Semiconductor plants that run 200 mm wafers need to remove particles from both faces between process steps. Batch baths carry dirt from one wafer to the next. The plants want a single-wafer spin scrubber: an operator sets down open cassettes, and the machine brushes each wafer under pure water, rinses it, spins it dry and returns it to its own slot.

The machine stands in a cleanroom with falling air and runs around the clock. Nothing may shed particles onto a wafer. The device face may be touched only by the brush, or at its outermost edge. If compressed air fails, nothing may fall onto a wafer. The plant supplies 200 V three-phase power, pure water at 0.2 to 0.3 MPa, air at 0.5 MPa, nitrogen, vacuum of at least 60 kPa below atmosphere, drains and exhaust.

We expect to build 60 a year. This is a premium product: cleanliness and uptime come before price.

| Item | Target or limit |
|---|---|
| Wafer | 200 mm across, 0.725 mm thick |
| Cassettes | four, open, 25 slots at 6.35 mm pitch |
| Output, both faces cleaned | at least 50 wafers an hour, with a recipe of 110 s a face |
| Edge zone that may be touched or left unbrushed | outer 3 mm |
| Drying speed | at least 2500 rpm |
| Brush force | 0.5 to 1 N, also after 1.5 mm of brush wear |
| Stop | spinning wafers at rest within 1 s, and still held |
| Height at which cassettes are set down | at most 1200 mm |
| Length x width x height, doors shut | at most 2300 x 1500 x 2000 mm |
| Dry mass | at most 900 kg |

## Design

## What 50 wafers an hour asks for

A wafer must leave every 72 s. A 110 s recipe plus about 10 s for opening, exchange and closing keeps a spin unit busy for 120 s. One unit per face gives 30 an hour. Two per face give 60, so I need four spin units.

The device face may not lie on a chuck, so the two faces need different holders. A wafer is turned over, washed on its back, turned again and washed on its device face. With two reversers that makes six bays and five transfers a wafer, or 14 s for each transfer.

## Six bays inside 2300 mm

| Choice | Taken | Alternative, and why it loses |
|---|---|---|
| Bays | two rows of three beside an aisle | one row: 2 x 1220 + 640 for the cassettes = 3080 mm |
| Second face | turn the wafer over | brushes above and below at once: the spindle stands where the lower brush must sweep |
| Frame | welded tube | a 25 mm steel base of 1940 x 1160 weighs 442 kg; with some 560 kg of other parts it passes 900 kg |
| Brush force | free weight | a spring with 0.7 N at 4 mm loses 0.26 N over 1.5 mm of wear and ends at 0.44 N |
| Track bed | extruded profile | milling from 50 mm plate turns 38 kg into 14 kg |

Cassettes stand at one end, on pads at 1069 mm. Wafers change hands at 1060 mm. That leaves room below for spindle motors, cylinders and tracks, so falling air carries their particles away from the wafer.

## Two robots on one track design

Four cassettes 280 mm apart need 840 mm of travel. The same travel takes the main robot past every bay, so both robots have the same bed, ball screw and 200 W servo. The screw's 20 mm lead gives 2π x 0.64 N m x 0.9 / 0.02 m = 181 N.

The indexer's suction hand enters the 5.6 mm between wafers. It is 2 mm thick and made of alumina, which is stiff and puts no metal on the wafer. The top slot needs 226 mm of its 235 mm lift.

The main robot has three forks. With two it can exchange wafers at a bay without parking one; the third keeps finished wafers off forks that carry unwashed ones. Each reaches 75 + 310 = 385 mm from the aisle's middle, exactly to the spindles. The tines stand 128 mm apart and pass the 100 mm vacuum chuck with 14 mm each side. A transfer takes about 8 s: two travels, two turns, four fork strokes and two lifts.

## Holding a wafer at 3000 rpm

A 400 W servo drives each spindle through a bellows coupling, and two 6004 bearings carry the shaft. A double-lip seal passes vacuum or nitrogen into the hollow shaft. A vent above it keeps leakage out of the bearings.

For the device face, the wafer's back lies on a vacuum chuck. Its three ring grooves, about 1450 mm², pull with 87 N at 60 kPa.

For the back, four pins carry the edge and two sprung fingers close on the rim. Nitrogen flows under the device face. Stopping in 0.5 s takes 0.17 N m on the wafer (2.65 x 10⁻⁴ kg m² x 628 rad/s²). Two fingers at about 5.5 N hold 0.33 N m at a friction coefficient of 0.3, and slip only below about 0.15.

The fingers need no actuator. The splash cup's inner cone pushes them open as it sinks, and they close as it rises. The rim chuck therefore turns only with its cup up.

## A brush that presses with its own weight

The brush screws into a 63 g weight that slides 4 mm on the brush spindle. With the 9 g brush it presses with 0.072 kg x 9.81 = 0.7 N. A new brush stands in the middle of the float, so 2 mm of wear changes nothing.

The arm is as long as its pivot is far from the spindle, 210 mm, so the brush crosses the wafer's centre. A belt lets the brush motor sit 160 mm from the brush, outside the wafer even when the brush is at the centre. Between washes the brush waits in a pot of running water. A bought megasonic nozzle on a second arm rinses over the raised cup, which it clears by 3 mm.

## Materials and processes at 60 a year

This volume pays for simple forming moulds and extrusion dies, but not for injection moulds.

| Pieces | Material | Process and what it asks |
|---|---|---|
| Lower frame | S235 | sawn tube, welded, stress relieved; 5 mm beam walls lose 2 mm when the seats are faced in one set-up |
| Upper frame | 304 | sawn tube, polished, welded |
| Outer doors, window sashes, lift-off panels; fixed covers | 430; 304 | laser and bend; 430 holds to the door magnets |
| Panes | PVC | routed |
| Track beds | 6061 | extruded with rail ribs, rail seats milled |
| Robot plates, forks, arms | 6061 | milled, anodised |
| Chucks, wafer pins, fingers, jaws | PEEK | turned or milled |
| Indexer hand | alumina | pressed, fired, ground |
| Spindles, brush weights | 316 | turned, passivated |
| Basins; cups and pots | PVC; PP | milled; turned |
| Leak tray; arm and reverser covers | PVC; PP | thermoformed with 3° draft |

Motors, drives, rails, screws, cylinders, valves and instruments are bought.

## Stopping with the raised parts held

The stop button and the door contacts trip a two-channel safety relay. The drives brake first, and torque is removed 0.5 s later. The rim chuck and wafer need at most 2.2 x 10⁻³ kg m² x 628 rad/s² = 1.4 N m, and the motor peaks at 3.8 N m. Chuck vacuum stays on. Cups and shutters have spring-set locks at their raised end, brushes have spring-set rod locks that grip at any height, and the vertical robot axes have brakes.

A lock at the raised end alone would let a brush caught in mid-stroke sink onto the wafer. The brush arm and its swing drive weigh about 2.7 kg, and 0.09 MPa carries them (26 N on 302 mm²). Air at either port of the cylinder holds the rod lock open. It grips below 0.15 MPa, before a brush at rest can sink. On a rising brush, air still leaving the other side pushes down: against 0.15 MPa, 0.05 MPa there is enough ((45 - 26) N on 402 mm²), so it may drop back a little first. The lock is 38 mm high and fits in the 45 mm between the cylinder and the raised motor plate.

## Order of assembly

1. Weld, relieve, face and coat the lower frame; fit its seven feet.
2. Slide in the leak tray, then its drain and exhaust headers; fit the electrics.
3. Lower both bench-built robots onto their beams, the main one without its fork head; fit the trough, then that head and the cassette stages.
4. Weld the down pipes into the headers and lower the tested scrubbers over them; fit the reversers.
5. Fit the fluid panels, plumb, flush and wire.
6. Set on the glazed upper frame, hang the doors, wire their contacts and the fascia, and teach the robots.

## Check against the brief

| Target | Verdict |
|---|---|
| Wafer and cassettes | met: four stages, all 25 slots in reach |
| 50 wafers an hour | to be tested; 60 by calculation |
| Outer 3 mm | met: fork pins reach at most 2.7 mm in; the brush can cover to 97.5 mm radius, short of the finger hooks at 99 mm |
| 2500 rpm | met: 3000 rpm |
| Brush force | to be tested: 0.7 N of weight, but friction in the drive slot may add to it or take from it |
| Wear of 1.5 mm | met: 2 mm |
| Stop in 1 s, held | to be tested: 0.5 s by calculation; wet friction at the fingers is unproven |
| Air failure | to be tested: raised parts stay on their locks, and by calculation the rod lock grips before a brush at rest can sink; how far a brush on its way down runs on, or one on its way up drops back, before it is held is unproven; if a drop can reach the wafer, the port that pushes down needs a quick exhaust valve |
| Loading height | met: 1069 mm |
| Envelope | met: 2025 x 1324 x 1772 mm over pulls, knobs and pipe ends |
| Mass | to be tested: 750 kg estimated |
| No particles shed | to be tested: the brush's belt and bearing run above the wafer, inside the covered arm, and the weight slides on its spindle in the open below it |
| Particles off both faces | to be tested; the buyer must name the count that may stay |
| Running around the clock | not shown: the life of seal lips, belts and bearings has to be worked out |
| Water at 0.2 MPa | not shown: the losses in filter, flowmeters and hoses have to be added up |
| Price | not costed |

These weak spots stay open:

- The windows have interlock contacts but no guard locks. The wafer's rim is about 115 mm behind the glass, so a quick hand could reach it before it stops. That need is missed: each window needs a spring-set guard lock that opens only once a monitor finds the spindles at rest. Where the lock and its leads go in the window's frame, and how the monitor reads four spindles, has to be worked out.
- The fluid doors have plain catches, so that flows can be set while the machine runs. A welded guard behind them shuts off the robot's track, but a hand over the panels can reach the front brush lifts, whose motor plates rise to 7 mm below the rod locks. These gaps need covers.
- The loading side is open. Over an empty stage a hand can reach the indexer, which travels at 700 mm/s with up to 530 N. It needs a light curtain that stops the robot in time.
- The device face is washed last, so the cleaned back is touched again by the vacuum chuck, the hand-over pins and the hand. If they leave more particles than the buyer allows, these contacts must change.
- Forks stand 10 mm apart, with 2 mm between one fork's pins and the next fork. The estimated sag of 0.4 mm is still to be tested.
- Twelve flowmeters fully open could pass 24 l/min, and the filter is rated for 20. The pots, return and bleeds draw on it too. It must give way to one rated for the whole flow; until then all these flows together must stay below 20.

I have yet to put the window locks, the light curtain and the brush lifts' covers into the model that follows. They hold up its release, for they guard a hand.

design.py (build123d, millimetres) builds the pieces and their assembly, and ends with product, the parts list, where each made piece names the folder of its shop programs. Its other words: bodies: what moves as one, the first standing still; joins: how the copies of a body hold; joints: a tree, each at 0 in the pose drawn; flexible: thin and springy; stops: copies that meet at the end of a range; couples: gears, screws, belts and cables; followers: pushed along until they touch; springs: their two ends; order: each copy with the way it comes from, and how far; show: about six seconds of the product at work; prop: only held or worked on; yearly: how many are made in a year; spec: the ratings, loads, sizes and flows of such a product; drives: what moves each axis; tools: tool points with their payload; harnesses: wires and cables with their ends, holds and runs, cut to length. Part 1 of 9:

FILE: design.py
import math
from collections import defaultdict

from build123d import *


# ---------------------------------------------------------------- Patterns
def span(size):
    return (-size / 2, size / 2) if isinstance(size, (int, float)) else tuple(sorted(size))


def grid(dx, dy, x=0, y=0):
    return [(x + i * dx / 2, y + j * dy / 2) for i in SIDES for j in SIDES]


def diagonal(dx, dy, x=0, y=0):
    return grid(dx, dy, x, y)[::3]


def row(pitch, count, middle=0):
    return [middle + pitch * (k - (count - 1) / 2) for k in range(count)]


def swung(angle, *corners):
    """Corners (u, v) or (u, v, radius), turned about the origin."""
    (c, s), = polar(1, angle)
    return [(u * c - v * s, u * s + v * c, *radius) for u, v, *radius in corners]


def polar(radius, *angles):
    return [(radius * math.cos(math.radians(a)), radius * math.sin(math.radians(a))) for a in angles]


# ---------------------------------------------------------------- Sizes
# x runs from the cassette end along the aisle, y = 0 is the aisle's middle, the service doors face -y.
LENGTH = 1980  # cabinet
HALF = 600  # half the width of the enclosure
FACE = -700  # service front
TOP = 1770
UPPER_END = 1910  # far end of the enclosure
SPLIT = 640  # indexer | process section
BASE_Z = 45  # underside of the frame
SILL_Z = 75  # top of the base
LEDGE_Z = 1005  # top of the cabinet
HEAD_Z = 917  # underside of the front fascia
DECK_Z = 940  # seat of the process units
STAGE_Z = 1065
PASS_Z = 1060  # a wafer's underside where it is handed over
AISLE = 210  # half the aisle, to its beams
BAY_SEAMS = (1160, 1465)
WAFER_D, WAFER_T = 200, 0.725  # SEMI M1
SKIN, SHEET, PLATE, PANE = 1.2, 1.5, 3, 4  # doors, fixed covers, brackets, glazing
LEAD_IN = 0.5  # chamfer of bores and shaft ends
SHELL, DRAFT = 2, 3  # wall and draft of the formed covers

# Metric screws: coarse pitch, clearance hole, cap head, key; button head and its height
THREAD = {2.5: (0.45, 2.9, 4.5, 2), 3: (0.5, 3.4, 5.5, 2.5), 4: (0.7, 4.5, 7, 3), 5: (0.8, 5.5, 8.5, 4), 6: (1, 6.6, 10, 5)}
BUTTON_HEAD = {3: (5.7, 1.65), 4: (7.6, 2.2), 5: (9.5, 2.75)}
SCREW_STANDARD = {"Cap": "ISO4762", "Button": "ISO7380", "Set": "ISO4026"}

# Profile rails: width, height, waist, counterbore depth; their blocks: top, gap, width, length, steel length, hole pitch along and across
RAIL_15, BLOCK_15 = (15, 15, 11, 5.3), (28, 4.3, 34, 61.4, 39.4, 26, 26)
RAIL_12, BLOCK_12 = (12, 8, 10, 4.5), (13, 3, 27, 34.7, 21.7, 15, 20)
SERVO_BOLTS = 70 / math.sqrt(2)  # 60 flange: four holes on a circle of 70
NEMA_11, NEMA_17 = (28, 23, 22), (42, 31, 22)  # flange, hole pitch, pilot
PULLEY_R = 20 * 2 / (2 * math.pi)  # GT2, 20 teeth
PULLEY_D = 2 * PULLEY_R - 0.5  # over its teeth
TAKE_UP = (-1, 2)  # a belt's motor slides in slots: back to tension it, forward to fit it

UP, DOWN, LEFT, RIGHT, FRONT, BACK = (0, 0, 1), (0, 0, -1), (-1, 0, 0), (1, 0, 0), (0, -1, 0), (0, 1, 0)
SIDES = (-1, 1)
CUT = Mode.SUBTRACT

STEEL, DC01, SS304, SS316, SS430 = "mild steel S235", "steel DC01", "stainless steel 304", "stainless steel 316", "stainless steel 430"
AL, POM = "aluminium 6061-T6", "acetal (POM)"
IVORY, MIRROR, SATIN, ANODISED = "#dcd9c8 paint", "polished stainless steel", "stainless steel", "aluminium"
WHITE, BLACK, GREY, TAN, AMBER = "#f1f0e8 plastic", "black plastic", "#8d9094 plastic", "#b9a98c plastic", "#b39b00 clear"

# Lower frame: box sections as width, height, wall
POST, FLAT_BEAM, SLIM_BEAM = (50, 50, 3), (50, 30, 3), (20, 50, 2)
# The beams under tracks, stages and process units have thick walls, and their tops are milled in one set-up of the welded frame
SEAT_BEAM, BEARER, DECK_BEAM, FACING = (50, 50, 5), (50, 40, 5), (30, 60, 5), 2
FRAME_X, FRAME_Y = (20, LENGTH - 20), HALF - 20  # outer faces
POST_X, POST_Y = (45, 665, 1885), FRAME_Y - 25
CROSS_X = (45, 665, 1300, 1935)
CROSS_L = 2 * (FRAME_Y - 50)
UPRIGHT_X, UPRIGHT_Y = (45, SPLIT, 1300, 1935), FACE + 35
FEET = [(x, -605) for x in (50, 690, 1300, 1900)] + [(x, 505) for x in (95, 715, 1885)]
CAP_T = 8
FLOOR_X, FLOOR_Z = (71, 614), SILL_Z + PLATE  # the controller bay
INDEXER_X, INDEXER_SEAT = 465, 580  # middle and seat of the indexer's track
ROBOT_SEAT = 520
BEARER_OFFSET = 110  # the beams under a track, from its middle
STAGE_BEARER_X = (99, 200)
TROUGH_Z, BEARER_Z, TRACK_BEAM_Z = (z + FACING - beam[1] for z, beam in ((DECK_Z, DECK_BEAM), (INDEXER_SEAT, BEARER), (ROBOT_SEAT, SEAT_BEAM)))  # their undersides
CONSOLE_WALL_Z = (INDEXER_SEAT - 15, LEDGE_Z - 42)
PROCESS_X = (POST_X[1] + 25, POST_X[2] - 25)  # clear between the posts

# Doors: folded trays on pivots, kept shut by magnets whose contacts are the interlocks
DOOR_T, DOOR_GAP, PIVOT = 16, 4, 8
DOOR_PLAY = 1.6  # the washer below and the gap above
DOOR_SWING, JAMB_SWING = 116, 112  # until the face meets a folded edge, or a square one
CATCH_Z = -20  # the frame behind a door's face
GRIP_H = 42

# Controller bay
BAY_Y, CASE_T = -HALF, 2  # the fronts of the units
CARD, CARD_T, GUIDE_T, GROOVE = (160, 233.35), 1.6, 18, 2.5  # IEC 60297, 6U
CARD_SET, PLUG_GAP = 10, 12.7  # in front of the cards; from their edge to the backplane, IEC 60603-2
GUIDE_L = CARD_SET + CARD[0] + PLUG_GAP
CARD_Z = FLOOR_Z + GUIDE_T - GROOVE
BUS_PLUG_Y, BUS_RAIL_Y, BUS_RAIL = 196, 160, (PLUG_GAP, 12)  # over the cards' lower edge; the rail is their stop
AXIS_PLUG_Y = row(23, 6, 78)  # on the cards' rear edge, under the backplane
INTERFACE_PLUGS = {"contacts": (28, 24), "sensors": (70, 24), "outputs": (109, 20), "serial": (138, 4)}  # height, pins
FIELD_X, PULLERS = CARD[0] - 10.4, [(5, 12), (5, CARD[1] - 7)]
BACKPLANE_PLUGS = {"power": (98, 194), "controller": (-88, 222), "terminal": (-62, 222), "safety": (21, 222), "amplifiers": (53, 222), "fan": (-7, 222)}
RACK_H = CARD[1] + 0.25 + 2 * (GUIDE_T - GROOVE)  # inside
SHELF_Z = FLOOR_Z + RACK_H
CONTROLLER_X, CONTROLLER_D = (75, 275), 320
RACK_X = (320, 565)
RACK_W, RACK_MIDDLE = RACK_X[1] - RACK_X[0] - 2 * CASE_T, sum(RACK_X) / 2
CARDS = {335: "Interface board", 361: "Interface board", 387: "Axis board", 415: "Axis board", 443: "Axis board", 471: "Axis board", 507: "Interface board"}
SLOT_X = [x - RACK_MIDDLE + CARD_T / 2 + 5.55 for x in CARDS]  # the backplane's sockets
CONTROL_BOARD, CONTROL_BOARD_Z, SUPPORT_H = (200, 140), 186, 20  # on the controller's right side
CONTROL_BOARD_X, CONTROL_BOARD_Y = CONTROLLER_X[1] - CASE_T - SUPPORT_H, BAY_Y + 5 + CONTROL_BOARD[0]
CONTROL_SUPPORTS = grid(CONTROL_BOARD[0] - 60, CONTROL_BOARD[1] - 44, CONTROL_BOARD[0] / 2 - 8, CONTROL_BOARD[1] / 2)
CONTROLLER_PLUGS = {"bus": (20, 102), "safety": (20, 40), "computer": (40, 20), "keys": (162, 36), "ports": (162, 106)}
ALARM_LAMPS = [(CONTROL_BOARD_X - CARD_T - 15, z) for z in row(19, 4, 248)]
CONTROLLER_PARTS = {  # cut-out and places, as x and z
    "Panel port": ((9, 36), [(106, 237)]), "Capped port": ((9, 24), [(x, 235) for x in row(25, 3, 154)]),
    "Orange key": ((18, 14), [(108, 161)]), "Red key": ((18, 14), [(195, 161)]), "Green key": ((18, 14), [(240, 161)]),
    "Service outlet": ((22, 22), [(240, 115)]), "Round socket": ((12, 12), [(108, 115), (203, 237)]),
}
COMPUTER, COMPUTER_X = (238, 183, 320), 444
COMPUTER_PORTS = {"controller": (70, 165), "touch": (92, 165), "generator": (66, 92), "screen": (-10, 140), "host": (-56, 122), "spare": (-56, 158), "keyboard": (66, 52)}
POWER_PLATE, POWER_Y, POWER_X = (500, 60), 330, 345  # its width and its folds
POWER_STAY_X = (130, INDEXER_X + BEARER_OFFSET)  # its two upper folds are screwed under the indexer's cable tray and bearer
DIN_RAIL_Z = (FLOOR_Z + 130, FLOOR_Z + 360)
RAIL_DEVICES = {  # the rail, the places along it; width, height, depth at the terminals, height and depth of the nose
    "Main breaker": (0, [205], (54, 85, 44, 45, 68)), "Terminal row": (0, [85], (150, 56, 36, 24, 42)),
    "Drive contactor": (0, [-30], (45, 85, 68, 51, 97)), "Safety relay": (0, [-90], (45, 100, 95, 80, 115)),
    "Stepper contactor": (0, [-123], (18, 85, 44, 45, 62)),
    "Control supply": (0, [-180], (85, 125, 115, 110, 128)), "Control transformer": (1, [185], (96, 110, 60, 84, 105)),
    "Branch breaker": (1, [105], (36, 85, 44, 45, 68)), "Servo amplifier": (1, row(75, 4, -85), (60, 150, 150, 140, 164)),
}
MAINS_GLAND, EARTH_STUD = (POWER_X - 205, POWER_Y + 35), (POWER_X - 134, POWER_Y + 85)
ISOLATOR_D, ISOLATOR_L = 60, HALF - POWER_Y - 2  # the main breaker's handle stands in the rear panel
# Two fans in the bay's floor draw clean air down through the indexer, the rack and the drives, and blow it out under the machine
FANS = {"Rack fan": (68, 429, -490), "Bay fan": (125, 535, 455)}  # cut-out and place
FAN_DEPTH, FAN_RIM, RACK_VENTS = 25, 5, (row(12, 17, RACK_MIDDLE), BAY_Y + GUIDE_L / 2)

# The track that both robots run on: x along it from mid-travel, z from the top of its bed
TRAVEL, OVERTRAVEL = 840, 8  # between the outer stations; on to each buffer
BED = ((-546, 530), 260, 12)
TRACK_RAIL_L, TRACK_GAUGE, PAD_H = 1050, 180, 35
RAIL_PITCH = 60  # of the holes in a size 15 rail
TRACK_RAIL_HOLES = [row(RAIL_PITCH, 18)[k] for k in (0, 4, 8, 13, 17)]  # the holes between are capped
BLOCK_BASE = 90  # between the blocks on a rail
TABLE_Z = PAD_H + BLOCK_15[0]
SCREW_Z, SCREW_X, SCREW_LEAD = 28, (-526, 390), 20
NUT_X = -91.5  # the nut's flange, from the table's middle
TRACK_MOTOR_X = 490
PAD_W, PAD_SHOULDER, MOUNT_SEAT = 25, 3, 4  # the bed's ribs under the rails; the motor's bracket stands in a seat

# Indexer robot: y from the middle of its table
INDEXER_Y = -380
INDEXER_TABLE_Z = INDEXER_SEAT + BED[2] + TABLE_Z + 10  # its top
REACH, OVERREACH, RISE, INDEXER_LEAD = 252, 4, 235, 8
HANDOVER_X = 487  # the wafer's middle on the pins
HANDOVER_PINS = (80, 76)  # apart
REACH_RAIL_X, REACH_BLOCK_X, REACH_MOTOR_X = (312, 636), 605, 301
REACH_SCREW, REACH_STOP_X = (-45, INDEXER_TABLE_Z + 23), 598
EAR_Y, EAR_H = (18.5, 28.5), 34  # the two ears of the mast's foot
MAST_X, MAST_T, MAST_Z = 588, 12, (INDEXER_TABLE_Z + BLOCK_15[0], 1005)  # the face that carries the rail
RISE_BLOCK_Z, RISE_MOTOR_Z, RISE_SCREW = 739, 728, (610, 50)
RISE_RAIL_HOLES = [RISE_BLOCK_Z + 45 + k * RAIL_PITCH for k in (0, 1, 3)]
BLADE_X, BLADE_W = MAST_X + BLOCK_15[0], 35  # the post that carries the hand
HAND_Z, HAND_T, HAND_W = 1018, 2, 44
HAND_PORT_X, FOIL = 124, 0.5  # the vacuum's way into the hand, and the cover of its channel
HAND_PORT = (HANDOVER_X + HAND_PORT_X, 0, HAND_Z - 8)
PIN_SEAT_Z = 1012

# Main robot: x from its turning axis
ROBOT_X = 866  # at the indexer's end of its travel
ROBOT_TABLE_Z, ROBOT_TABLE_T = ROBOT_SEAT + BED[2] + TABLE_Z, 12
ROBOT_COLUMN_X, ROBOT_COLUMN_T, ROBOT_COLUMN_TOP = 80, 15, 850
LIFT_GAUGE, LIFT_BLOCK_Z, LIFT_RAIL_L = 100, 775, 160
LIFT_SCREW_X, LIFT_MOTOR_Z, LIFT_NUT_Z = 19, 692, 718
LIFT_PLATE_X, LIFT_PLATE_Z = ROBOT_COLUMN_X - BLOCK_15[0] - 12, (722, 818)
LIFT_RANGE = [-12, 30]
LUG_TIE_X, CABLE_BUSH_D = 40, 22  # the tie on the lift, behind the turning axis, and the bush in the turret's floor
BUSH_MOUTH = (17, 4)  # the cable bush's bore and the radius of its mouth
NECK_Z = (830, 875)
TURRET_R, TURRET_W, TURRET_Z = 200, 200, (900, 1020)  # the head that carries the forks
TURRET_FLOOR, TURRET_SENSOR_X, TURRET_END_ANGLE = TURRET_Z[0] + 8, 108, 29
SPINE_Y = (44, 50)  # the two walls inside it
FORK_STROKE, FORK_T, FORK_ROOT_T, FORK_RECESS = 310, 3, 6, 232  # the tines are thinned round the wafer
FORK_WAFER_X = 75  # the wafer's middle on a fork that is drawn back
FORK_THROAT = -33  # the end of the gap between its tines, 3 behind an open grip finger
FORK_PINS = [(FORK_WAFER_X + x, y) for x, y in polar(101.8, 48, 132, 228, 312)]
FORK_BELT_L, FORK_BELT_Y = 342, 58
BELT_JAW, BELT_JAW_L, BELT_SCREW_Y, BELT_TOOTH_D, BELT_TEETH = 3.5, 12.6, 10.3, 1.2, row(2, 6)  # a carrier's clamp on its belt
FORK_TAB_X = (-136, -124, -112)
# side, rail height, belt height, height of the carrier's arm, its post from and to, the fork's underside
FORKS = {"Lower": (1, 1001, 975, 965, (104, 116), 1036), "Middle": (-1, 1001, 975, 965, (124, 140), 1046), "Upper": (1, 924, 950, 954, (124, 140), 1056)}
TROUGH_X, TROUGH_TOP, TROUGH_SLOT = (672, UPPER_END - 2), 1040, 114

# Cassette stages: y from a stage's middle
STAGE_YS = row(280, 4)
STAGE_X, STAGE_T = (62, 381), 12
FORK_NOTCH = (356, 230)  # the plate ends here, over this width, in front of the hand-over: 14 clear of a fork at full stroke
CASSETTE_X = HANDOVER_X - REACH  # the wafers' middle
CASSETTE_HALF, CASSETTE_H, SLOT_PITCH, FIRST_SLOT = 104.5, 203, 6.35, 25.4  # SEMI E1.7, wafer slots 200
CASSETTE_PADS = [(x, s * y) for x, y in ((149, 61), (317, 93)) for s in SIDES]
CASSETTE_PAD_H = 4
SIDE_GUIDE, FOOT_GUIDE, BAR_GUIDE_Y = (263, 114), (119, 71), 45
PRESENCE_X = (176, 272)  # sender and receiver of a light beam that a seated cassette's crossbar breaks
MAPPER_X, MAPPER_Y, BEAM_Y = (91, 364), 129, 28  # the arm's two legs, its back, and the light beam
MAPPER_POST_X, MAPPER_Z, MAPPER_SLIDER_Z, MAPPER_STROKE = 151, STAGE_Z - 7, 800, 195
STAGE_SCREWS = [(x, y - 108) for y in STAGE_YS[1:] for x in STAGE_BEARER_X] + [(STAGE_BEARER_X[0] + 20, 11 - FRAME_Y)]
LOADED = {1: (14,), 2: (10,)}  # stage: slots that hold a wafer

# Scrubber: x and y from its spindle, +y toward the aisle; the rear row is the front row turned round
SPIN_Y = 385
SCRUBBERS = [(885, -1, "Vacuum"), (1645, -1, "Rim"), (945, 1, "Vacuum"), (1695, 1, "Rim")]  # x, row, chuck
UNIT_T = 12
UNIT_Z = DECK_Z + UNIT_T
SPIN_MOTOR_Z, SEAL_Z, BEARING_Z, SPINDLE_TOP = 846, (905, 927), (930, 986), 1006
SPINDLE_SEAT, CAP_Z = 42.02, BEARING_Z[1] + 12  # H7: the outer rings slide in, and the cap takes up their play before the retaining compound sets
SEAL_D, SEAL_LIP, VENT_D = 34, 7, 2.5
SPINDLE_PORT = (42, 0, sum(SEAL_Z) / 2)  # M5, for vacuum or nitrogen
CHUCK_SEAT_Z, CHUCK_BORE = 1022, (16, 18)
RIM_DISC, PIN_R = (214, 14, 21), 101.8  # the rim chuck's plate: across, from and to; its pins
PIN_ANGLES, GRIP_ANGLE, GRIP_R = (58, 122, 238, 302), 102, 103  # they stand in the gap between a fork's arms
GRIP_Z = CHUCK_SEAT_Z + sum(RIM_DISC[1:]) / 2
GRIP_RANGE, GRIP_SHUT, GRIP_T = [-4, 11], 8, 6  # a finger's two stops, and where it meets the wafer; the lowered cup holds it at 0
GRIP_TOE_R, GRIP_TOE_Z = 3, -18
GRIP_SPRING, GRIP_SPRING_R, GRIP_SPRING_Z = (0.6, 5, 8, 17), GRIP_R - 14, (-9.5, 0.5)  # wire, outside, coils, free length; its place
BASIN_D, BASIN_WALL, BASIN_FLOOR, BASIN_TOP, GUTTER = 256, 4, 7, 1016, 2  # inside
SPOUT_R, SPIGOT_L, SPIGOT_PLAY, SPIGOT_WALL = 16, 8, 0.4, 2.8  # its bay under the parked nozzle; its outlets hang in the down pipes
STANDPIPE_D, STANDPIPE_Z, STANDPIPE_MOUTH = 48, (30, 52, 56), 10  # the exhaust's sill, ceiling and roof; its mouth, from its axis
DRAIN, EXHAUST = (0, -85), (-85, 0)
DRAIN_D, EXHAUST_D, PIPE_WALL = (32, 50), (50, 90), (2, 3)  # down pipe, header
SPIGOT_D = [pipe[0] - 2 * PIPE_WALL[0] - SPIGOT_PLAY for pipe in (DRAIN_D, EXHAUST_D)]
DRAIN_Z, EXHAUST_Z = 160, 300  # the headers' axes
CUP_D, CUP_MOUTH, CUP_Z = (244, 250), 228, (961, 1027)  # raised, its skirt still hangs 5 deep inside the basin
CUP_CONE = (2, 24)  # from and to, under its top
CUP_LUG_Z, CUP_LUG_TOP = 985, CUP_Z[1] - 3
CYLINDER_STROKE, CYLINDER_L, ROD_PITCH = 50, 90, 25  # the twin-rod cylinder of cup, shutter and brush
ROD_OUT = CUP_LUG_Z - DECK_Z
LOCK_D, LOCK_H, LOCK_INSET = 16, 11, 12  # the cap of the end lock of cup and shutter
ROD_LOCK_H = 38  # the brush's rod lock, between its cylinder and the raised motor plate
CUP_CYLINDER, SHUTTER_CYLINDER, BRUSH_CYLINDER = (165, 0), (-132, 118), (168, -66)
SLIT, SLIT_Z = (236, 46), PASS_Z + 8
SHUTTER_Y, SHUTTER_LAP = 138, 5  # shut, the blade laps its slit all round, 1 off the wall, so that nothing rubs
BRUSH_PIVOT, NOZZLE_PIVOT = (168, -126), (-132, -124)
BRUSH_ARM_L, NOZZLE_ARM_L = math.hypot(*BRUSH_PIVOT), round(math.hypot(*NOZZLE_PIVOT))
BRUSH_MOTOR_Y, BRUSH_MOTOR_GRIP, BRUSH_MOTOR_SLOT = 50, 9, (3.1, 5.2)  # from the pivot; under its screws; for their shanks and heads
ARM_Z, ARM_T, BRUSH_ARM_W, BRUSH_ARM_T = 1108, 18, 44, 34
BRUSH_BEARING_Z, BRUSH_DROP, BRUSH_STEM = (2, 13), 22, 7.9
BRUSH_H, BRUSH_FLOAT, BRUSH_KEY_Z, BRUSH_SLOT = 14, 4, -17, 3.1
WEIGHT_D, WEIGHT_H, WEIGHT_BORE = 20, 29, (8, 20)
WEIGHT_Z = round(PASS_Z + WAFER_T - BRUSH_FLOAT / 2 + BRUSH_H - ARM_Z, 1)
COLUMN_H, COLUMN_FLANGE = ARM_Z - UNIT_Z - 2, 9  # the arms swing clear of their columns
COVER_SCREW_Y = (110, 170)
SWING_PLATE_Z = DECK_Z - CYLINDER_L - ROD_OUT - CYLINDER_STROKE - 8  # the brush's swing motor hangs under it
NOZZLE_GAP, NOZZLE_PARK = 20, (NOZZLE_PIVOT[0], NOZZLE_PIVOT[1] + NOZZLE_ARM_L)  # its tip passes 3 over the raised cup
RINSE = [(-40, -145), (70, -132)]
RINSE_TUBE, RINSE_BEND, RINSE_PATH = (8, 1.5), 16, [(0, -UNIT_T - 20), (0, 150), (34, 142)]

# Reverser: y from the wafer's middle, +y toward the aisle
REVERSER_X, REVERSER_Y = sum(BAY_SEAMS) / 2, 348
FLIP_Z = PASS_Z + 0.5
STAND_Y, STAND_T = -146, 16
GRIPPER_Y = (-139, -119)
JAW_STROKE, JAW_T, FINGER_X, FLIP_SQUARE = 8, 5, 16, 8.04
JAW_BORE, JAW_VEE = 197.5, WAFER_D + WAFER_T  # the lips, and the root of the vee that takes the rim
JAW_X, DRIP_FLOOR = (95, 106), 3  # a jaw's sides: shut it turns over above the drip pan's rim, and open it still clears the floor
FLIP_ACTUATOR_L = 42
DOME_R, DOME_TOP, DOME_DEPTH = 100, 1180, STAND_T + FLIP_ACTUATOR_L + SHELL

# Fluid panels behind the service doors: their instruments at x, z
FLUID_Y, FLUID_T, FLUID_Z = FACE + 50, 3, (223, 850)
FLUID_PANELS = {"Left fluid panel": (UPRIGHT_X[1] + 25, UPRIGHT_X[2] - 25), "Right fluid panel": (UPRIGHT_X[2] + 25, UPRIGHT_X[3] - 25)}
METER_PITCH, METER_H, METER_Z = 38, 110, 515
INSTRUMENTS = {  # a thread or a cut-out, and the places
    "Pressure gauge": (10, [(853, 805), (917, 805), (1037, 805), (1100, 805), (1566, 805), (1862, 735), (865, 299), (1112, 299), (1585, 299), (1840, 299)]),
    "Regulator": (20, [(x, 728) for x in (853, 917, 1037, 1100)]),
    "Needle valve": (12, grid(72, 80, 827, 513) + [(1530, 553), (1530, 473), (1213, 272)]),
    "Stop valve": (20, [(1376, z) for z in row(96, 3, 351)]),
    "Test valve": (10, [(x, 419) for x in (732, 774, 1017, 1452, 1494, 1701, 1743)]),
    "Exhaust monitor": ((74, 22), [(746, 815), (746, 771), (1860, 805)]),
    "Pressure switch": ((40, 26), grid(54, 65, 1735, 762) + [(x, 400) for x in (885, 1130, 1600, 1856)]),
    "Single flowmeter": ((METER_PITCH - 8, METER_H - 10), [(829, METER_Z), (1567, METER_Z)]),
    "Double flowmeter": ((2 * METER_PITCH - 8, METER_H - 10), [(738, METER_Z), (1474, METER_Z)]),
    "Triple flowmeter": ((3 * METER_PITCH - 8, METER_H - 10), [(1079, METER_Z)]),
    "Fivefold flowmeter": ((5 * METER_PITCH - 8, METER_H - 10), [(1792, METER_Z)]),
    "Main flowmeter": ((METER_PITCH - 8, 170), [(1213, 400)]),
}
FLUID_GAPS = [((925, 1000), (200, 600)), ((1180, 1262), (505, 600)), ((1338, 1410), (501, 600))]
HANDLE_X, HANDLE_Z = (811, 1053, 1520, 1769), 256
HANDLE_D, HANDLE_PITCH, HANDLE_H, HANDLE_BEND = 6, 50, 28, 10

# Enclosure and hood: polished box sections and glazing
JUNCTION, WINDOW_SILL, MULLION, LIGHT_BAR, PORTAL_POST, HOOD_BAR = (50, 40, 2), (40, 60, 2), (40, 20, 2), (30, 30, 2), (30, 50, 2), (20, 20, 2)
HEADER_T, LUG_T = 2, 5
ROOF_Z = TOP - PANE
ROW_X = SPLIT + JUNCTION[0]
WINDOW_Z, GLASS_Z, STILE = (LEDGE_Z + WINDOW_SILL[1], 1640), (1118, 1619), 36
WINDOWS = {"First": ((ROW_X + DOOR_GAP, BAY_SEAMS[0] - 2), -1), "Middle": ((BAY_SEAMS[0] + 2, BAY_SEAMS[1] - 2), 1),
           "Last": ((BAY_SEAMS[1] + 2, UPPER_END - 4 - DOOR_GAP), 1)}  # from and to, hinge side
MULLION_X, AISLE_POST_X = (ROW_X + 20, *BAY_SEAMS, UPPER_END - 20), (*BAY_SEAMS, UPPER_END - 15)
WALL_Y, WALL_Z = AISLE + 30, (UNIT_Z + 3, ROOF_Z - 30)
SCREEN_X, SCREEN_Z = 355, 1305  # between the cassettes and the indexer robot
HOOD_SILL_Z = LEDGE_Z + SLIM_BEAM[1]
PORTAL_HALF, PORTAL_Z = 220, (1085, 1600)
PIT_X, PIT_Z = 385, (830, 1032)
GUARD_Z = 1100
TOWER, TOWER_BRACKET_Z = (SPLIT - 25, 335, 1225), 1675
LAMP_H = 36

# Cabinet skin
SILL = (20, SILL_Z - BASE_Z)
CHEEK = (20, -FACE - HALF, 2)
FASCIAS = {"Console fascia": [(FRAME_X[0] + 1, SPLIT)], "Process fascia": [(ROW_X, UPPER_END)],
           "Fascia strip": [(SPLIT + 2, ROW_X - 2), (UPPER_END + 2, FRAME_X[1] - 2)]}
BUTTON_Z, STOP_X = 969, 794
FASCIA_BUTTONS = {118: "Yellow", 1303: "Grey", 1820: "Yellow"}
TRANSOM_Z = (622, 637)
CONSOLE_X = (FRAME_X[0] + 1, SPLIT - 2)
FLAP_X, FLAP_Z = (CONSOLE_X[0] + 53, CONSOLE_X[1] - 53), (TRANSOM_Z[1] + 3, HEAD_Z - DOOR_GAP)
FLAP_SWING = 96  # until the screen cover meets the fascia
TERMINAL, TERMINAL_AT = (360, 225), (-4, 1)  # on the flap
SCREEN_COVER, SCREEN_COVER_AT = (304, 243), (-32, -3)
CONTROLLER_DOOR_X = (FRAME_X[0] + DOOR_GAP, SPLIT - 2)
FLUID_DOOR_W, FLUID_DOOR_H = 326, HEAD_Z - SILL_Z - DOOR_PLAY - GRIP_H
FLUID_DOOR_X = row(FLUID_DOOR_W + DOOR_GAP, 4, UPRIGHT_X[2])
SIGHT_W, SIGHT_Z = 270, ((180, 590), (691, 842))
UPPER_SIGHTS = ((-117, 135), (-135, 31), (40, 135), (-135, 135))
END_PANEL_W, REAR_PANEL_W, PANEL_H = HALF - 4, 976, LEDGE_Z - 3 - SILL_Z
PULL_PITCH, PULL_Z = 356, 865
DESK_Z, DESK_X, DESK_SLOPE = 1026, STAGE_X[0] - 2, 30  # the keypads' fascia
KEYPAD_X = 36
KEYPAD_SOCKET = 5

# Leak tray and headers
TRAY_Y = (FLUID_Y + 2, FRAME_Y - 5)  # it reaches under the fittings of the fluid panels
TRAY_SIZE, TRAY_T = (PROCESS_X[1] - PROCESS_X[0] - 4, TRAY_Y[1] - TRAY_Y[0], 40), 4
TRAY_OUTLET = (PROCESS_X[1] - 70, 0, SILL_Z)
CHUTE, CHUTE_AT = (140, 100, 12), (LENGTH - SHEET, -288, 365)  # from under the water inlet to the tray: reach, width, slope
SADDLE_X, SADDLE_T = (730, 1828), 10
HEADER_L = LENGTH + 25 - SADDLE_X[0]
DRAIN_Y, EXHAUST_Y = SPIN_Y - DRAIN[1], SPIN_Y - EXHAUST[1]

# Supply plumbing
FITTING = {4: (5, 0.8), 6: (7, 1), 8: (10, 1), 12: (16, 1.5)}  # a tube's outside: thread and pitch of its fitting
HOSES = {"water": "white PFA", "air": "blue PU", "nitrogen": "green PU", "vacuum": "yellow PU", "exhaust": "grey PU"}
WATER_HEADER, WATER_WALL, WATER_Y, WATER_Z = 40, 6, -510, 230  # a square tube between the front row's header plates
WATER_HEADER_L = SADDLE_X[1] - SADDLE_X[0] - SADDLE_T
FILTER_X, FILTER_D, FILTER_INLET = sum(FLUID_GAPS[0][0]) / 2, 66, (26, 0, 225)  # it comes out through the panel's gap
HOSE_TRAY, HOSE_TRAY_Y, HOSE_TRAY_Z = (PROCESS_X[1] - PROCESS_X[0], 112, 14), -542, 530
HOSE_LANES, HOSE_TIES = row(19, 5), row(45, 25)  # across and along it
GAS_BLOCK, GAS_BLOCK_AT = (110, 90, 25), (1420, FLUID_Y + FLUID_T, 760)
GALLERIES = {"air": (30, 20, 4), "nitrogen": (0, 28, 3), "vacuum": (-30, 36, 3)}  # level, first outlet, outlets
GALLERY_D, OUTLET_PITCH, PORT_THREAD = 7, 24, 9
UTILITY_BLOCK, UTILITY_AT, BRACKET_T = (210, 40, 48), (LENGTH - SHEET, -245, 400), 5
UTILITIES = {"water": 12, "return": 6, "air": 8, "nitrogen": 8, "vacuum": 8}  # tubes
UTILITY_PORTS = row(34, len(UTILITIES))
SUPPLY_VALVES, CARTRIDGE = {"water": "Water inlet valve", "air": "Air dump valve"}, (16, 10, 24, 50)  # thread, its length, nose, coil
VALVE_DEPTH, READOUT_DEPTH, TEST_VALVE_DEPTH, PORT_DEPTH = 40, 35, 28, 30  # the instruments' backs, and their ports, behind the panel's face
MAIN_METER_H, METER_PORT = 180, 15  # the ports of a flowmeter, from its ends
WATER_PORT_X, WATER_PORT_Z = row(19, 8), (30, 10)  # a valve block's ports; inlets, outlets
SUPPLY_PORTS = [(x, y) for x in row(16, 3, -82) for y in span(24)]  # an air valve terminal's supplies and sensing ports
POT = (BRUSH_PIVOT[0], BRUSH_PIVOT[1] + BRUSH_ARM_L)
SONIC_FEED, POT_FEED = (-85, -155), (POT[0], 130)  # where their water passes a unit's plate
LEAK_SENSOR = (880, 290, SILL_Z + TRAY_T)

# Cable ways: a slotted tray on each side of the robot's track and one beside the indexer's
CABLE_TRAY, CABLE_TRAY_Y, INDEXER_TRAY_X = (PROCESS_X[1] - PROCESS_X[0], 194, 15), 235, 203
CHAIN, CHAIN_R, CHAIN_PITCH = (48, 23), 48, 31  # the energy chains' links, 37 x 18 inside
CHAIN_H = 2 * CHAIN_R + CHAIN[1]
CABLE_TRAY_Z, INDEXER_TRAY_Z = ROBOT_TABLE_Z - CHAIN_H - 1, INDEXER_TABLE_Z - 10 - CHAIN_H - 1
POWER_STAY_Z = (INDEXER_TRAY_Z - CASE_T, BEARER_Z)
LANES, CHAIN_LANE, TIE_SLOTS = [-74, -42, -10, 10], 62, row(90, 13)  # across and along a tray
WALL_OPENING = (210, 80, 570)  # width, height and level of the two in the splash wall
TRACK_GUARD_Y, GUARD_SLOT = -AISLE - 7, (735, 830)  # its face toward the fluid doors; where the hand's vacuum tube passes it
VALVE_RAIL_Z, AIR_VALVES, WATER_VALVES = DECK_Z - 42, 11, 5
AIR_VALVE_X = row(14, AIR_VALVES, 22)
BRUSH_LEAD, NOZZLE_LEAD = (203, -158), (-155, -158)  # where they pass a unit's plate
WALL_X, GATHER_Y, RISER_Z, CROSSING_Z = SPLIT - SHEET, -230, 420, 150  # the ties on the bay's floor and on the splash wall
JUNCTION_LEAD, SWITCH_LEAD = 12, 2.4  # from a junction to the tie that holds it; across the jacket of a small switch's lead
LOOM_Z = 272  # the 24 V loom on the power plate
# How far a plug or terminal stands out of its socket
PLUG_L = {"Micro-Fit": 8, "Mini-Fit": 11, "Mega-Fit": 14, "JST": 3, "M17": 52, "M12": 40, "D-sub": 34, "SMA": 14, "C13": 44, "pluggable": 10,
          "JST SM": 12, "ferrule": 5, "ring": 11, "spade": 12, "solder": 1}


# ---------------------------------------------------------------- Features
def raised(sketch, z, mode, plane):
    low, high = span(z)
    extrude(plane.offset(low) * sketch, amount=high - low, dir=plane.z_dir, mode=mode)


def slab(corners, z, mode=Mode.ADD, plane=Plane.XY, at=((0, 0),)):
    """An outline of corners (u, v) or (u, v, radius), extruded over z."""
    with BuildSketch() as shape:
        Polygon(*[c[:2] for c in corners], align=None)
        for u, v, radius in [c for c in corners if len(c) == 3 and c[2]]:
            fillet(shape.vertices().sort_by_distance((u, v, 0))[0], radius)
    with BuildSketch() as pattern:
        with Locations(*at):
            add(shape.sketch)
    raised(pattern.sketch, z, mode, plane)


def block(x, y, z, mode=Mode.ADD, r=0, plane=Plane.XY, at=((0, 0),)):
    """A rectangle with corners of radius r, extruded over z. A size is a width about zero or (from, to)."""
    (x0, x1), (y0, y1) = span(x), span(y)
    with BuildSketch() as shape:
        with Locations(*[(u + (x0 + x1) / 2, v + (y0 + y1) / 2) for u, v in at]):
            RectangleRounded(x1 - x0, y1 - y0, r) if r else Rectangle(x1 - x0, y1 - y0)
    raised(shape.sketch, z, mode, plane)


def boss(d, z, at=((0, 0),), plane=Plane.XY, mode=Mode.ADD):
    with BuildSketch() as shape:
        with Locations(*at):
            Circle(d / 2)
    raised(shape.sketch, z, mode, plane)


def bore(d, z, at=((0, 0),), plane=Plane.XY):
    boss(d, z, at, plane, CUT)


def slot(width, ends, z, at, angle=0, plane=Plane.XY):
    """A slot whose ends' middles lie that far from each place, in the direction of angle."""
    (u, v), = polar(sum(ends) / 2, angle)
    with BuildSketch() as shape:
        with Locations(*[(x + u, y + v) for x, y in at]):
            SlotCenterToCenter(ends[1] - ends[0], width, rotation=angle)
    raised(shape.sketch, z, CUT, plane)


def seat(d, z, at=((0, 0),)):
    """A bore that fits something, with a lead-in at its mouth, z[0]."""
    bore(d, z, at)
    add([Solid.make_cone(d / 2 + LEAD_IN, d / 2, LEAD_IN, Plane((*p, z[0]), z_dir=(0, 0, z[1] - z[0]))) for p in at], mode=CUT)


def turned(*profile, mode=Mode.ADD, edge=0):
    """A closed profile of (diameter, z), anticlockwise, revolved about z; its square outside corners are chamfered by edge."""
    points, corners = [Vector(d / 2, z) for d, z in profile], []
    for before, p, after in zip(points[-1:] + points, points, points[1:] + points[:1]):
        back, on = (before - p).normalized(), (after - p).normalized()
        square = p.X > 0 and on.cross(back).Z > 0.9999 and min((before - p).length, (after - p).length) > 2.5 * edge
        corners += [p + back * edge, p + on * edge] if edge and square else [p]
    with BuildSketch(Plane.XZ) as shape:
        Polygon(*corners, align=None)
    revolve(shape.sketch, Axis.Z, mode=mode)


def stepped(start, *steps, hole=0, edge=0):
    """A round piece from z = start, in steps of (diameter, z at the step's end)."""
    starts = [start] + [z for _, z in steps]
    turned((hole, start), *[p for (d, z), z0 in zip(steps, starts) for p in ((d, z0), (d, z))], (hole, starts[-1]), edge=edge)


def box_tube(section, length):
    width, height, wall = section
    block(width, height, (0, length), r=1.5 * wall)
    block(width - 2 * wall, height - 2 * wall, (0, length), CUT, r=wall / 2)


def faced_tube(section, length):
    """A box section whose top, on +y, is milled after welding."""
    box_tube(section, length)
    block(section[0], (section[1] / 2 - FACING, section[1]), (0, length), CUT)


def folded(path, t, z, plane=Plane.XY):
    """Sheet of thickness t to the left of a path, bent at an inside radius of t, and as wide as z."""
    points = [Vector(*p) for p in path]
    ways = [(b - a).normalized() for a, b in zip(points, points[1:])]
    near, far = [], []
    for p, before, after in zip(points, ways[:1] + ways, ways + ways[-1:]):
        turn = before.cross(after).Z
        q = p + Vector(0, 0, 1).cross(before + after) * (t / (1 + before.dot(after)))
        radii = (0, 0) if abs(turn) < 1e-6 else (2 * t, t) if turn > 0 else (t, 2 * t)
        near.append((p.X, p.Y, radii[0]))
        far.append((q.X, q.Y, radii[1]))
    slab(near + far[::-1], z, plane=plane)


def tray(width, height, depth, t=SKIN):
    """A panel with its face on z = 0 and four flanges folded back, relieved at the corners."""
    for across, along, plane in ((width, height, Plane.XZ), (height, width, Plane.YZ)):
        folded([(across / 2, -depth), (across / 2, 0), (-across / 2, 0), (-across / 2, -depth)], t, along - 5 * t, plane)


def drawn(width, height, corner, top, edge, inset, mode=Mode.ADD, at=(0, 0)):
    """The outside of a thermoformed shell that rises from z = 0 to top, or with an inset its inside."""
    with BuildPart(mode=Mode.PRIVATE) as form:
        with BuildSketch():
            with Locations(at):
                RectangleRounded(width - 2 * inset, height - 2 * inset, corner - inset)
        extrude(amount=top - math.copysign(inset, top), taper=DRAFT)
        fillet(form.edges().group_by(Axis.Z)[-(top > 0)], edge - inset)
    add(form.part, mode=mode)


def thread_pitch(kind, d):
    return float(kind.split()[-1]) if "pitch" in kind else THREAD[d][0]


def screw_holes(piece):
    """The clearance holes, counterbores and tapped holes of the screws that the assembly puts into a piece."""
    tools = []
    for kind, d, depth, mouth, way in HOLES[piece]:
        plane = Plane(mouth, z_dir=way)
        tools.append(Solid.make_cylinder(d / 2, depth, plane))
        if kind == "tapped" or "blind" in kind:  # the core drill runs two pitches past the thread
            pitch = thread_pitch(kind, d)
            tools.append(Solid.make_cylinder((d - pitch) / 2, 2 * pitch, plane.offset(depth)))
    add(tools, mode=CUT)


# ---------------------------------------------------------------- Standard parts


def hex_socket(key, z):
    slab(polar(key / math.sqrt(3), *range(0, 360, 60)), z, CUT)


def make_cap_screw(d, length):
    with BuildPart() as part:
        stepped(-length, (d, 0), (THREAD[d][2], d))
        hex_socket(THREAD[d][3], (0.45 * d, d))
    return part.part


def make_button_screw(d, length):
    head, high = BUTTON_HEAD[d]
    with BuildPart() as part:
        turned((0, -length), (d, -length), (d, 0), (head, 0), (0.92 * head, 0.4 * high), (0.45 * head, high), (0, high))
        hex_socket(0.62 * d, (0.3 * high, high))
    return part.part


def make_set_screw(d, length):
    with BuildPart() as part:
        boss(d, (-length, 0))
        hex_socket(d / 2, (-d / 2, 0))
    return part.part


def panel_nut(d, flats):
    slab(polar(flats / math.sqrt(3), *range(0, 360, 60)), (0, 4))
    bore(d, (0, 4))


def rail_bar(rail, length, play=0, mode=Mode.ADD):
    w, h, n = rail[0] / 2 + play, rail[1], rail[2] / 2 + play
    side = [(w, -play), (w, 0.45 * h), (n, 0.58 * h), (n, 0.68 * h), (w, 0.8 * h), (w, h + play)]
    slab(side + [(-y, z) for y, z in side[::-1]], length, mode, Plane.YZ)


def rail_stoppers(rail, *places):
    block(3, rail[0] + 4, (0.45 * rail[1], rail[1] + 2), at=[(x, 0) for x in places])


def rail_block(rail, sizes):
    top, gap, width, length, steel = sizes[:5]
    block(steel, width, (gap, top))
    block(length, width - 1, (gap, top - 1))
    rail_bar(rail, length, 0.15, CUT)


def stepper_case(frame, length, shaft, thrust=0, socket=-1):
    side, _, pilot = frame
    block(side, side, (-length, 0), r=3)
    block(14, (socket * (side / 2 + 4), socket * side / 2), (-length + 1, -length + 8))
    boss(pilot, (0, 2))
    bore(shaft + 0.1, (-20, 2))
    if thrust:  # the seat of a screw's thrust bearing
        bore(thrust + 0.1, (-20, -11.9))


def belt_loop(centres):
    # 2 mm pitch, 6 wide, drawn to the lands of its teeth
    with BuildSketch() as loop:
        SlotCenterToCenter(centres, 2 * PULLEY_R + 0.9)
        SlotCenterToCenter(centres, PULLEY_D, mode=CUT)
    extrude(loop.sketch, amount=3, both=True)


def snap_case(width, height, depth, panel):
    # the body of a panel instrument, with the barbs that catch behind the panel
    block(width, height, (-depth, 0))
    slab([(-width / 2 - 0.5, -panel), (-width / 2, -panel - 4), (width / 2, -panel - 4), (width / 2 + 0.5, -panel)], height / 2, plane=Plane.XZ)


def snap_barrel(d, depth, panel):
    turned((0, -depth), (d, -depth), (d, -panel - 4), (d + 1, -panel), (d, -panel), (d, 0), (0, 0))


def make_rail_block_15():
    with BuildPart() as part:
        rail_block(RAIL_15, BLOCK_15)
        screw_holes("Rail block 15")
    return part.part


def make_bearing_6004_inner_ring():
    with BuildPart() as part:
        stepped(0, (27, 12), hole=20)
    return part.part


def make_bearing_6004_outer_ring():
    with BuildPart() as part:
        stepped(0, (42, 12), hole=27.2)
    return part.part


def make_belt_pulley():
    with BuildPart() as part:
        stepped(0, (16, 8), (PULLEY_D, 15), (16, 16), hole=5)
    return part.part


# ---------------------------------------------------------------- Lower frame


def make_base_rail():
    with BuildPart() as part:
        box_tube(FLAT_BEAM, FRAME_X[1] - FRAME_X[0])
        screw_holes("Base rail")
    return part.part


def make_ledge_rail():
    with BuildPart() as part:
        box_tube(FLAT_BEAM, FRAME_X[1] - FRAME_X[0])
        screw_holes("Ledge rail")
    return part.part


def make_base_cross_beam():
    with BuildPart() as part:
        box_tube(FLAT_BEAM, CROSS_L)
        screw_holes("Base cross beam")
    return part.part


def make_foot_block():
    with BuildPart() as part:
        block(50, 50, (0, 30))
        screw_holes("Foot block")
    return part.part


def make_frame_post():
    with BuildPart() as part:
        box_tube(POST, LEDGE_Z - CAP_T - SILL_Z)
    return part.part


def make_post_cap():
    with BuildPart() as part:
        block(50, 50, (0, CAP_T), r=4.5)
        screw_holes("Post cap")
    return part.part


def make_cross_beam():
    with BuildPart() as part:
        box_tube(POST, CROSS_L)
        screw_holes("Cross beam")
    return part.part


def make_end_beam():
    with BuildPart() as part:
        box_tube(POST, CROSS_L)
        screw_holes("End beam")
    return part.part


def make_track_beam():
    with BuildPart() as part:
        faced_tube(SEAT_BEAM, PROCESS_X[1] - PROCESS_X[0])
        screw_holes("Track beam")
    return part.part


def make_indexer_mid_rail():
    with BuildPart() as part:
        box_tube(FLAT_BEAM, POST_X[1] - POST_X[0] - 50)
    return part.part


def make_indexer_bearer():
    with BuildPart() as part:
        faced_tube(BEARER, CROSS_L)
        screw_holes("Indexer bearer")
    return part.part


def make_indexer_top_rail():
    with BuildPart() as part:
        box_tube(SLIM_BEAM, POST_X[1] - POST_X[0] - 50)
        screw_holes("Indexer top rail")
    return part.part


def make_stage_bearer():
    with BuildPart() as part:
        faced_tube(SEAT_BEAM, 2 * FRAME_Y - 2)
        screw_holes("Stage bearer")
    return part.part


def make_chase_beam():
    with BuildPart() as part:
        box_tube(POST, 2 * FRAME_Y)
        screw_holes("Chase beam")
    return part.part


def make_deck_rail():
    with BuildPart() as part:
        faced_tube(DECK_BEAM, PROCESS_X[1] - PROCESS_X[0])
        screw_holes("Deck rail")
    return part.part


def make_aisle_beam():
    with BuildPart() as part:
        faced_tube(DECK_BEAM, UPPER_END - SPLIT)
        screw_holes("Aisle beam")
    return part.part


def make_bay_beam():
    with BuildPart() as part:
        faced_tube(DECK_BEAM, FRAME_Y - AISLE - 60)
        screw_holes("Bay beam")
    return part.part


def make_front_upright():
    with BuildPart() as part:
        box_tube(FLAT_BEAM, HEAD_Z - SILL_Z)
        screw_holes("Front upright")
    return part.part


def make_door_head_rail():
    with BuildPart() as part:
        block((0, FRAME_X[1] - FRAME_X[0]), (0, 45), (0, 6))
        screw_holes("Door head rail")
    return part.part


def make_bay_floor():
    with BuildPart() as part:
        block((0, FLOOR_X[1] - FLOOR_X[0]), (0, FRAME_Y - FACE - 20), (0, FLOOR_Z - SILL_Z), r=3)
        bore(14, (0, PLATE), [(x, 24) for x in (20, FLOOR_X[1] - FLOOR_X[0] - 20)])
        for side, x, y in FANS.values():
            block(side + 0.2, side + 0.2, (0, PLATE), CUT, at=[(x - FLOOR_X[0], y - FACE - 20)])
        screw_holes("Bay floor")
    return part.part


def make_splash_wall():
    # keeps the wet side from the electrics
    with BuildPart() as part:
        block(CROSS_L - 2, (0, TROUGH_Z - 52 - SILL_Z), (0, SHEET), r=3)
        block(*WALL_OPENING[:2], (0, SHEET), CUT, r=15, at=[(s * CABLE_TRAY_Y, WALL_OPENING[2] - SILL_Z) for s in SIDES])
        screw_holes("Splash wall")
    return part.part


def make_console_wall():
    # shuts the indexer off from the opening under the console's flap; the looms pass its corner
    with BuildPart() as part:
        length, high = POST_X[1] - POST_X[0], CONSOLE_WALL_Z[1] - CONSOLE_WALL_Z[0]
        slab([(0, 0, 3), (length, 0, 3), (length, high, 3), (95, high, 3), (95, high - 55, 10), (0, high - 55, 3)], (0, SHEET))
    return part.part

def make_track_guard():
    # shuts the robot's track off from the fluid doors, from the cable tray up to the aisle beam and from wall to wall
    with BuildPart() as part:
        block(PROCESS_X, (CABLE_TRAY_Z, TROUGH_Z), (-SHEET, 0))
        block((SPLIT + 2, LENGTH - 5), (ROBOT_SEAT + 1, TROUGH_Z - POST[1] - 6), (-SHEET, 0), r=3)
        slot(8, span(36), (-SHEET, 0), [GUARD_SLOT])
    return part.part


def make_utility_bracket():
    # carries the utility block from the cross beam, so that no pull on a hose reaches the skin
    with BuildPart() as part:
        top, reach = ROBOT_SEAT - POST[1] - UTILITY_AT[2], UTILITY_AT[0] - UTILITY_BLOCK[2] - PROCESS_X[1] - 8
        folded([(top, -reach), (top, 0), (-UTILITY_BLOCK[1] / 2 - 4, 0)], BRACKET_T, UTILITY_BLOCK[0] + 10, Plane.YZ)
        block(UTILITY_PORTS[-1] - UTILITY_PORTS[0] + 28, 30, (-BRACKET_T, 0), CUT, r=8)
        screw_holes("Utility bracket")
    return part.part


def make_cable_tray():
    with BuildPart() as part:
        length, width, high = CABLE_TRAY
        folded([(width / 2, high), (width / 2, 0), (-width / 2, 0), (-width / 2, high)], CASE_T, length, Plane.YZ)
        block(24, 6, (-CASE_T, 0), CUT, r=2.5, at=[(x, y) for x in TIE_SLOTS for lane in LANES + row(20, 2, CHAIN_LANE) for y in row(11, 2, lane)])
        screw_holes("Cable tray")
    return part.part


def make_hose_tray():
    # its flanges point down, so that tubes can leave it on both sides
    with BuildPart() as part:
        length, width, high = HOSE_TRAY
        folded([(width / 2, -high), (width / 2, 0), (-width / 2, 0), (-width / 2, -high)], CASE_T, length, Plane.YZ)
        screw_holes("Hose tray")
    return part.part


def make_levelling_foot():
    with BuildPart() as part:
        turned((0, 0), (80, 0), (80, 5), (30, 20), (24, 26), (24, 35), (16, 35), (16, 74), (0, 74))
    return part.part


# ---------------------------------------------------------------- Door fittings


def door_grip(width):
    slab([(0, -DOOR_T), (0, -1.5), (5, -1.5), (5, -12, 3), (24, -12, 3), (34, -1.5), (GRIP_H, -1.5), (GRIP_H, -DOOR_T)], width, plane=Plane.YZ)


def make_pivot_screw():
    with BuildPart() as part:
        stepped(-6, (4, 0), (5, 4), (9, 8))
        hex_socket(3, (5.5, 8))
    return part.part


def make_pivot_pin():
    with BuildPart() as part:
        turned((0, 0), (4, 0), (5, 0.5), (5, 15.5), (4, 16), (0, 16))
    return part.part


def make_pivot_washer():
    with BuildPart() as part:
        stepped(0, (10, 1), hole=5.3)
    return part.part


def make_door_magnet():
    with BuildPart() as part:
        stepped(-6, (4, 0), (13, -CATCH_Z - SKIN))
    return part.part


def make_rack_door_catch():
    with BuildPart() as part:
        stepped(-6, (4, 0), (13, -CATCH_Z - SKIN))
    return part.part


def make_door_knob():
    with BuildPart() as part:
        snap_barrel(7, 8, SKIN)
        turned((0, 0), (11, 0), (11, 2), (7, 4), (14, 8), (14, 11), (12, 12), (0, 12))
    return part.part


# ---------------------------------------------------------------- Leak tray, drains and exhaust


def header_pipe(sizes, side, offset):
    stepped(0, (sizes[1], HEADER_L), hole=sizes[1] - 2 * PIPE_WALL[1])
    bore(sizes[0] + 0.1, (-sizes[1], 0), [(0, x - side * offset - SADDLE_X[0]) for x, s, _ in SCRUBBERS if s == side], Plane.XZ)


def saddle():
    block((EXHAUST_Y - DRAIN_Y - 60, 68), (0, EXHAUST_Z + 60 - SILL_Z - TRAY_T), SADDLE_T)


def leak_pan(inset, mode=Mode.ADD):
    drawn(*TRAY_SIZE[:2], 30, -TRAY_SIZE[2], 22, inset, mode)


def make_leak_tray():
    with BuildPart() as part:
        leak_pan(0)
        leak_pan(TRAY_T, CUT)
        screw_holes("Leak tray")
    return part.part


def make_header_end_plate():
    with BuildPart() as part:
        saddle()
    return part.part


def make_header_saddle():
    with BuildPart() as part:
        saddle()
        bore(DRAIN_D[1] + 0.2, SADDLE_T, [(0, DRAIN_Z - SILL_Z - TRAY_T)])
        bore(EXHAUST_D[1] + 0.2, SADDLE_T, [(EXHAUST_Y - DRAIN_Y, EXHAUST_Z - SILL_Z - TRAY_T)])
    return part.part


def make_water_header():
    with BuildPart() as part:
        block(WATER_HEADER, WATER_HEADER, (0, WATER_HEADER_L))
        block(WATER_HEADER - 2 * WATER_WALL, WATER_HEADER - 2 * WATER_WALL, (0, WATER_HEADER_L), CUT)
        screw_holes("Water header")
    return part.part


def make_water_filter():
    # a capsule that stands on its threaded outlet; the inlet is a swivel elbow on top
    with BuildPart() as part:
        d, (reach, _, level) = FITTING[12][0], FILTER_INLET
        turned((0, -WATER_WALL - 3), (d, -WATER_WALL - 3), (d, 0), (24, 0), (24, 10), (FILTER_D, 20), (FILTER_D, level - 20), (22, level - 12), (22, level + 11), (0, level + 11))
        slab(polar(16, *range(0, 360, 60)), (1, 9))
        boss(18, (0, reach), [(0, level)], Plane.YZ)
        bore(8, (0, reach), [(0, level)], Plane.YZ)
        bore(11, (-WATER_WALL - 3, level + 6))
    return part.part


def make_leak_sensor():
    with BuildPart() as part:
        block(44, 32, (0, 2), r=6)
        stepped(2, (26, 12), (8, 16), edge=1)
    return part.part


def make_front_drain_header():
    with BuildPart() as part:
        header_pipe(DRAIN_D, -1, DRAIN[0])
        screw_holes("Front drain header")
    return part.part


def make_rear_drain_header():
    with BuildPart() as part:
        header_pipe(DRAIN_D, 1, DRAIN[0])
        screw_holes("Rear drain header")
    return part.part


def make_front_exhaust_header():
    with BuildPart() as part:
        header_pipe(EXHAUST_D, -1, EXHAUST[0])
        screw_holes("Front exhaust header")
    return part.part


def make_rear_exhaust_header():
    with BuildPart() as part:
        header_pipe(EXHAUST_D, 1, EXHAUST[0])
        screw_holes("Rear exhaust header")
    return part.part


# ---------------------------------------------------------------- Controller bay


def rail_foot(width):
    # clips on a rail of 35 x 7.5, EN 60715
    slab([(17, 0), (17, 4.5), (17.6, 4.5), (17.6, 5.5), (-17.6, 5.5), (-17.6, 4.5), (-17, 4.5), (-17, 0)], width, CUT, Plane.YZ)


def rail_device(piece):
    width, height, shoulder, nose, depth = RAIL_DEVICES[piece][2]
    block(width, height, (0, shoulder + 5.5))
    block(width, nose, (0, depth + 5.5))
    rail_foot(width)


def top_hat(length):
    side = [(13.5, 0), (13.5, 6.5), (17.5, 6.5), (17.5, 7.5), (12.5, 7.5), (12.5, 1)]
    slab(side + [(-y, z) for y, z in side[::-1]], length, plane=Plane.YZ)
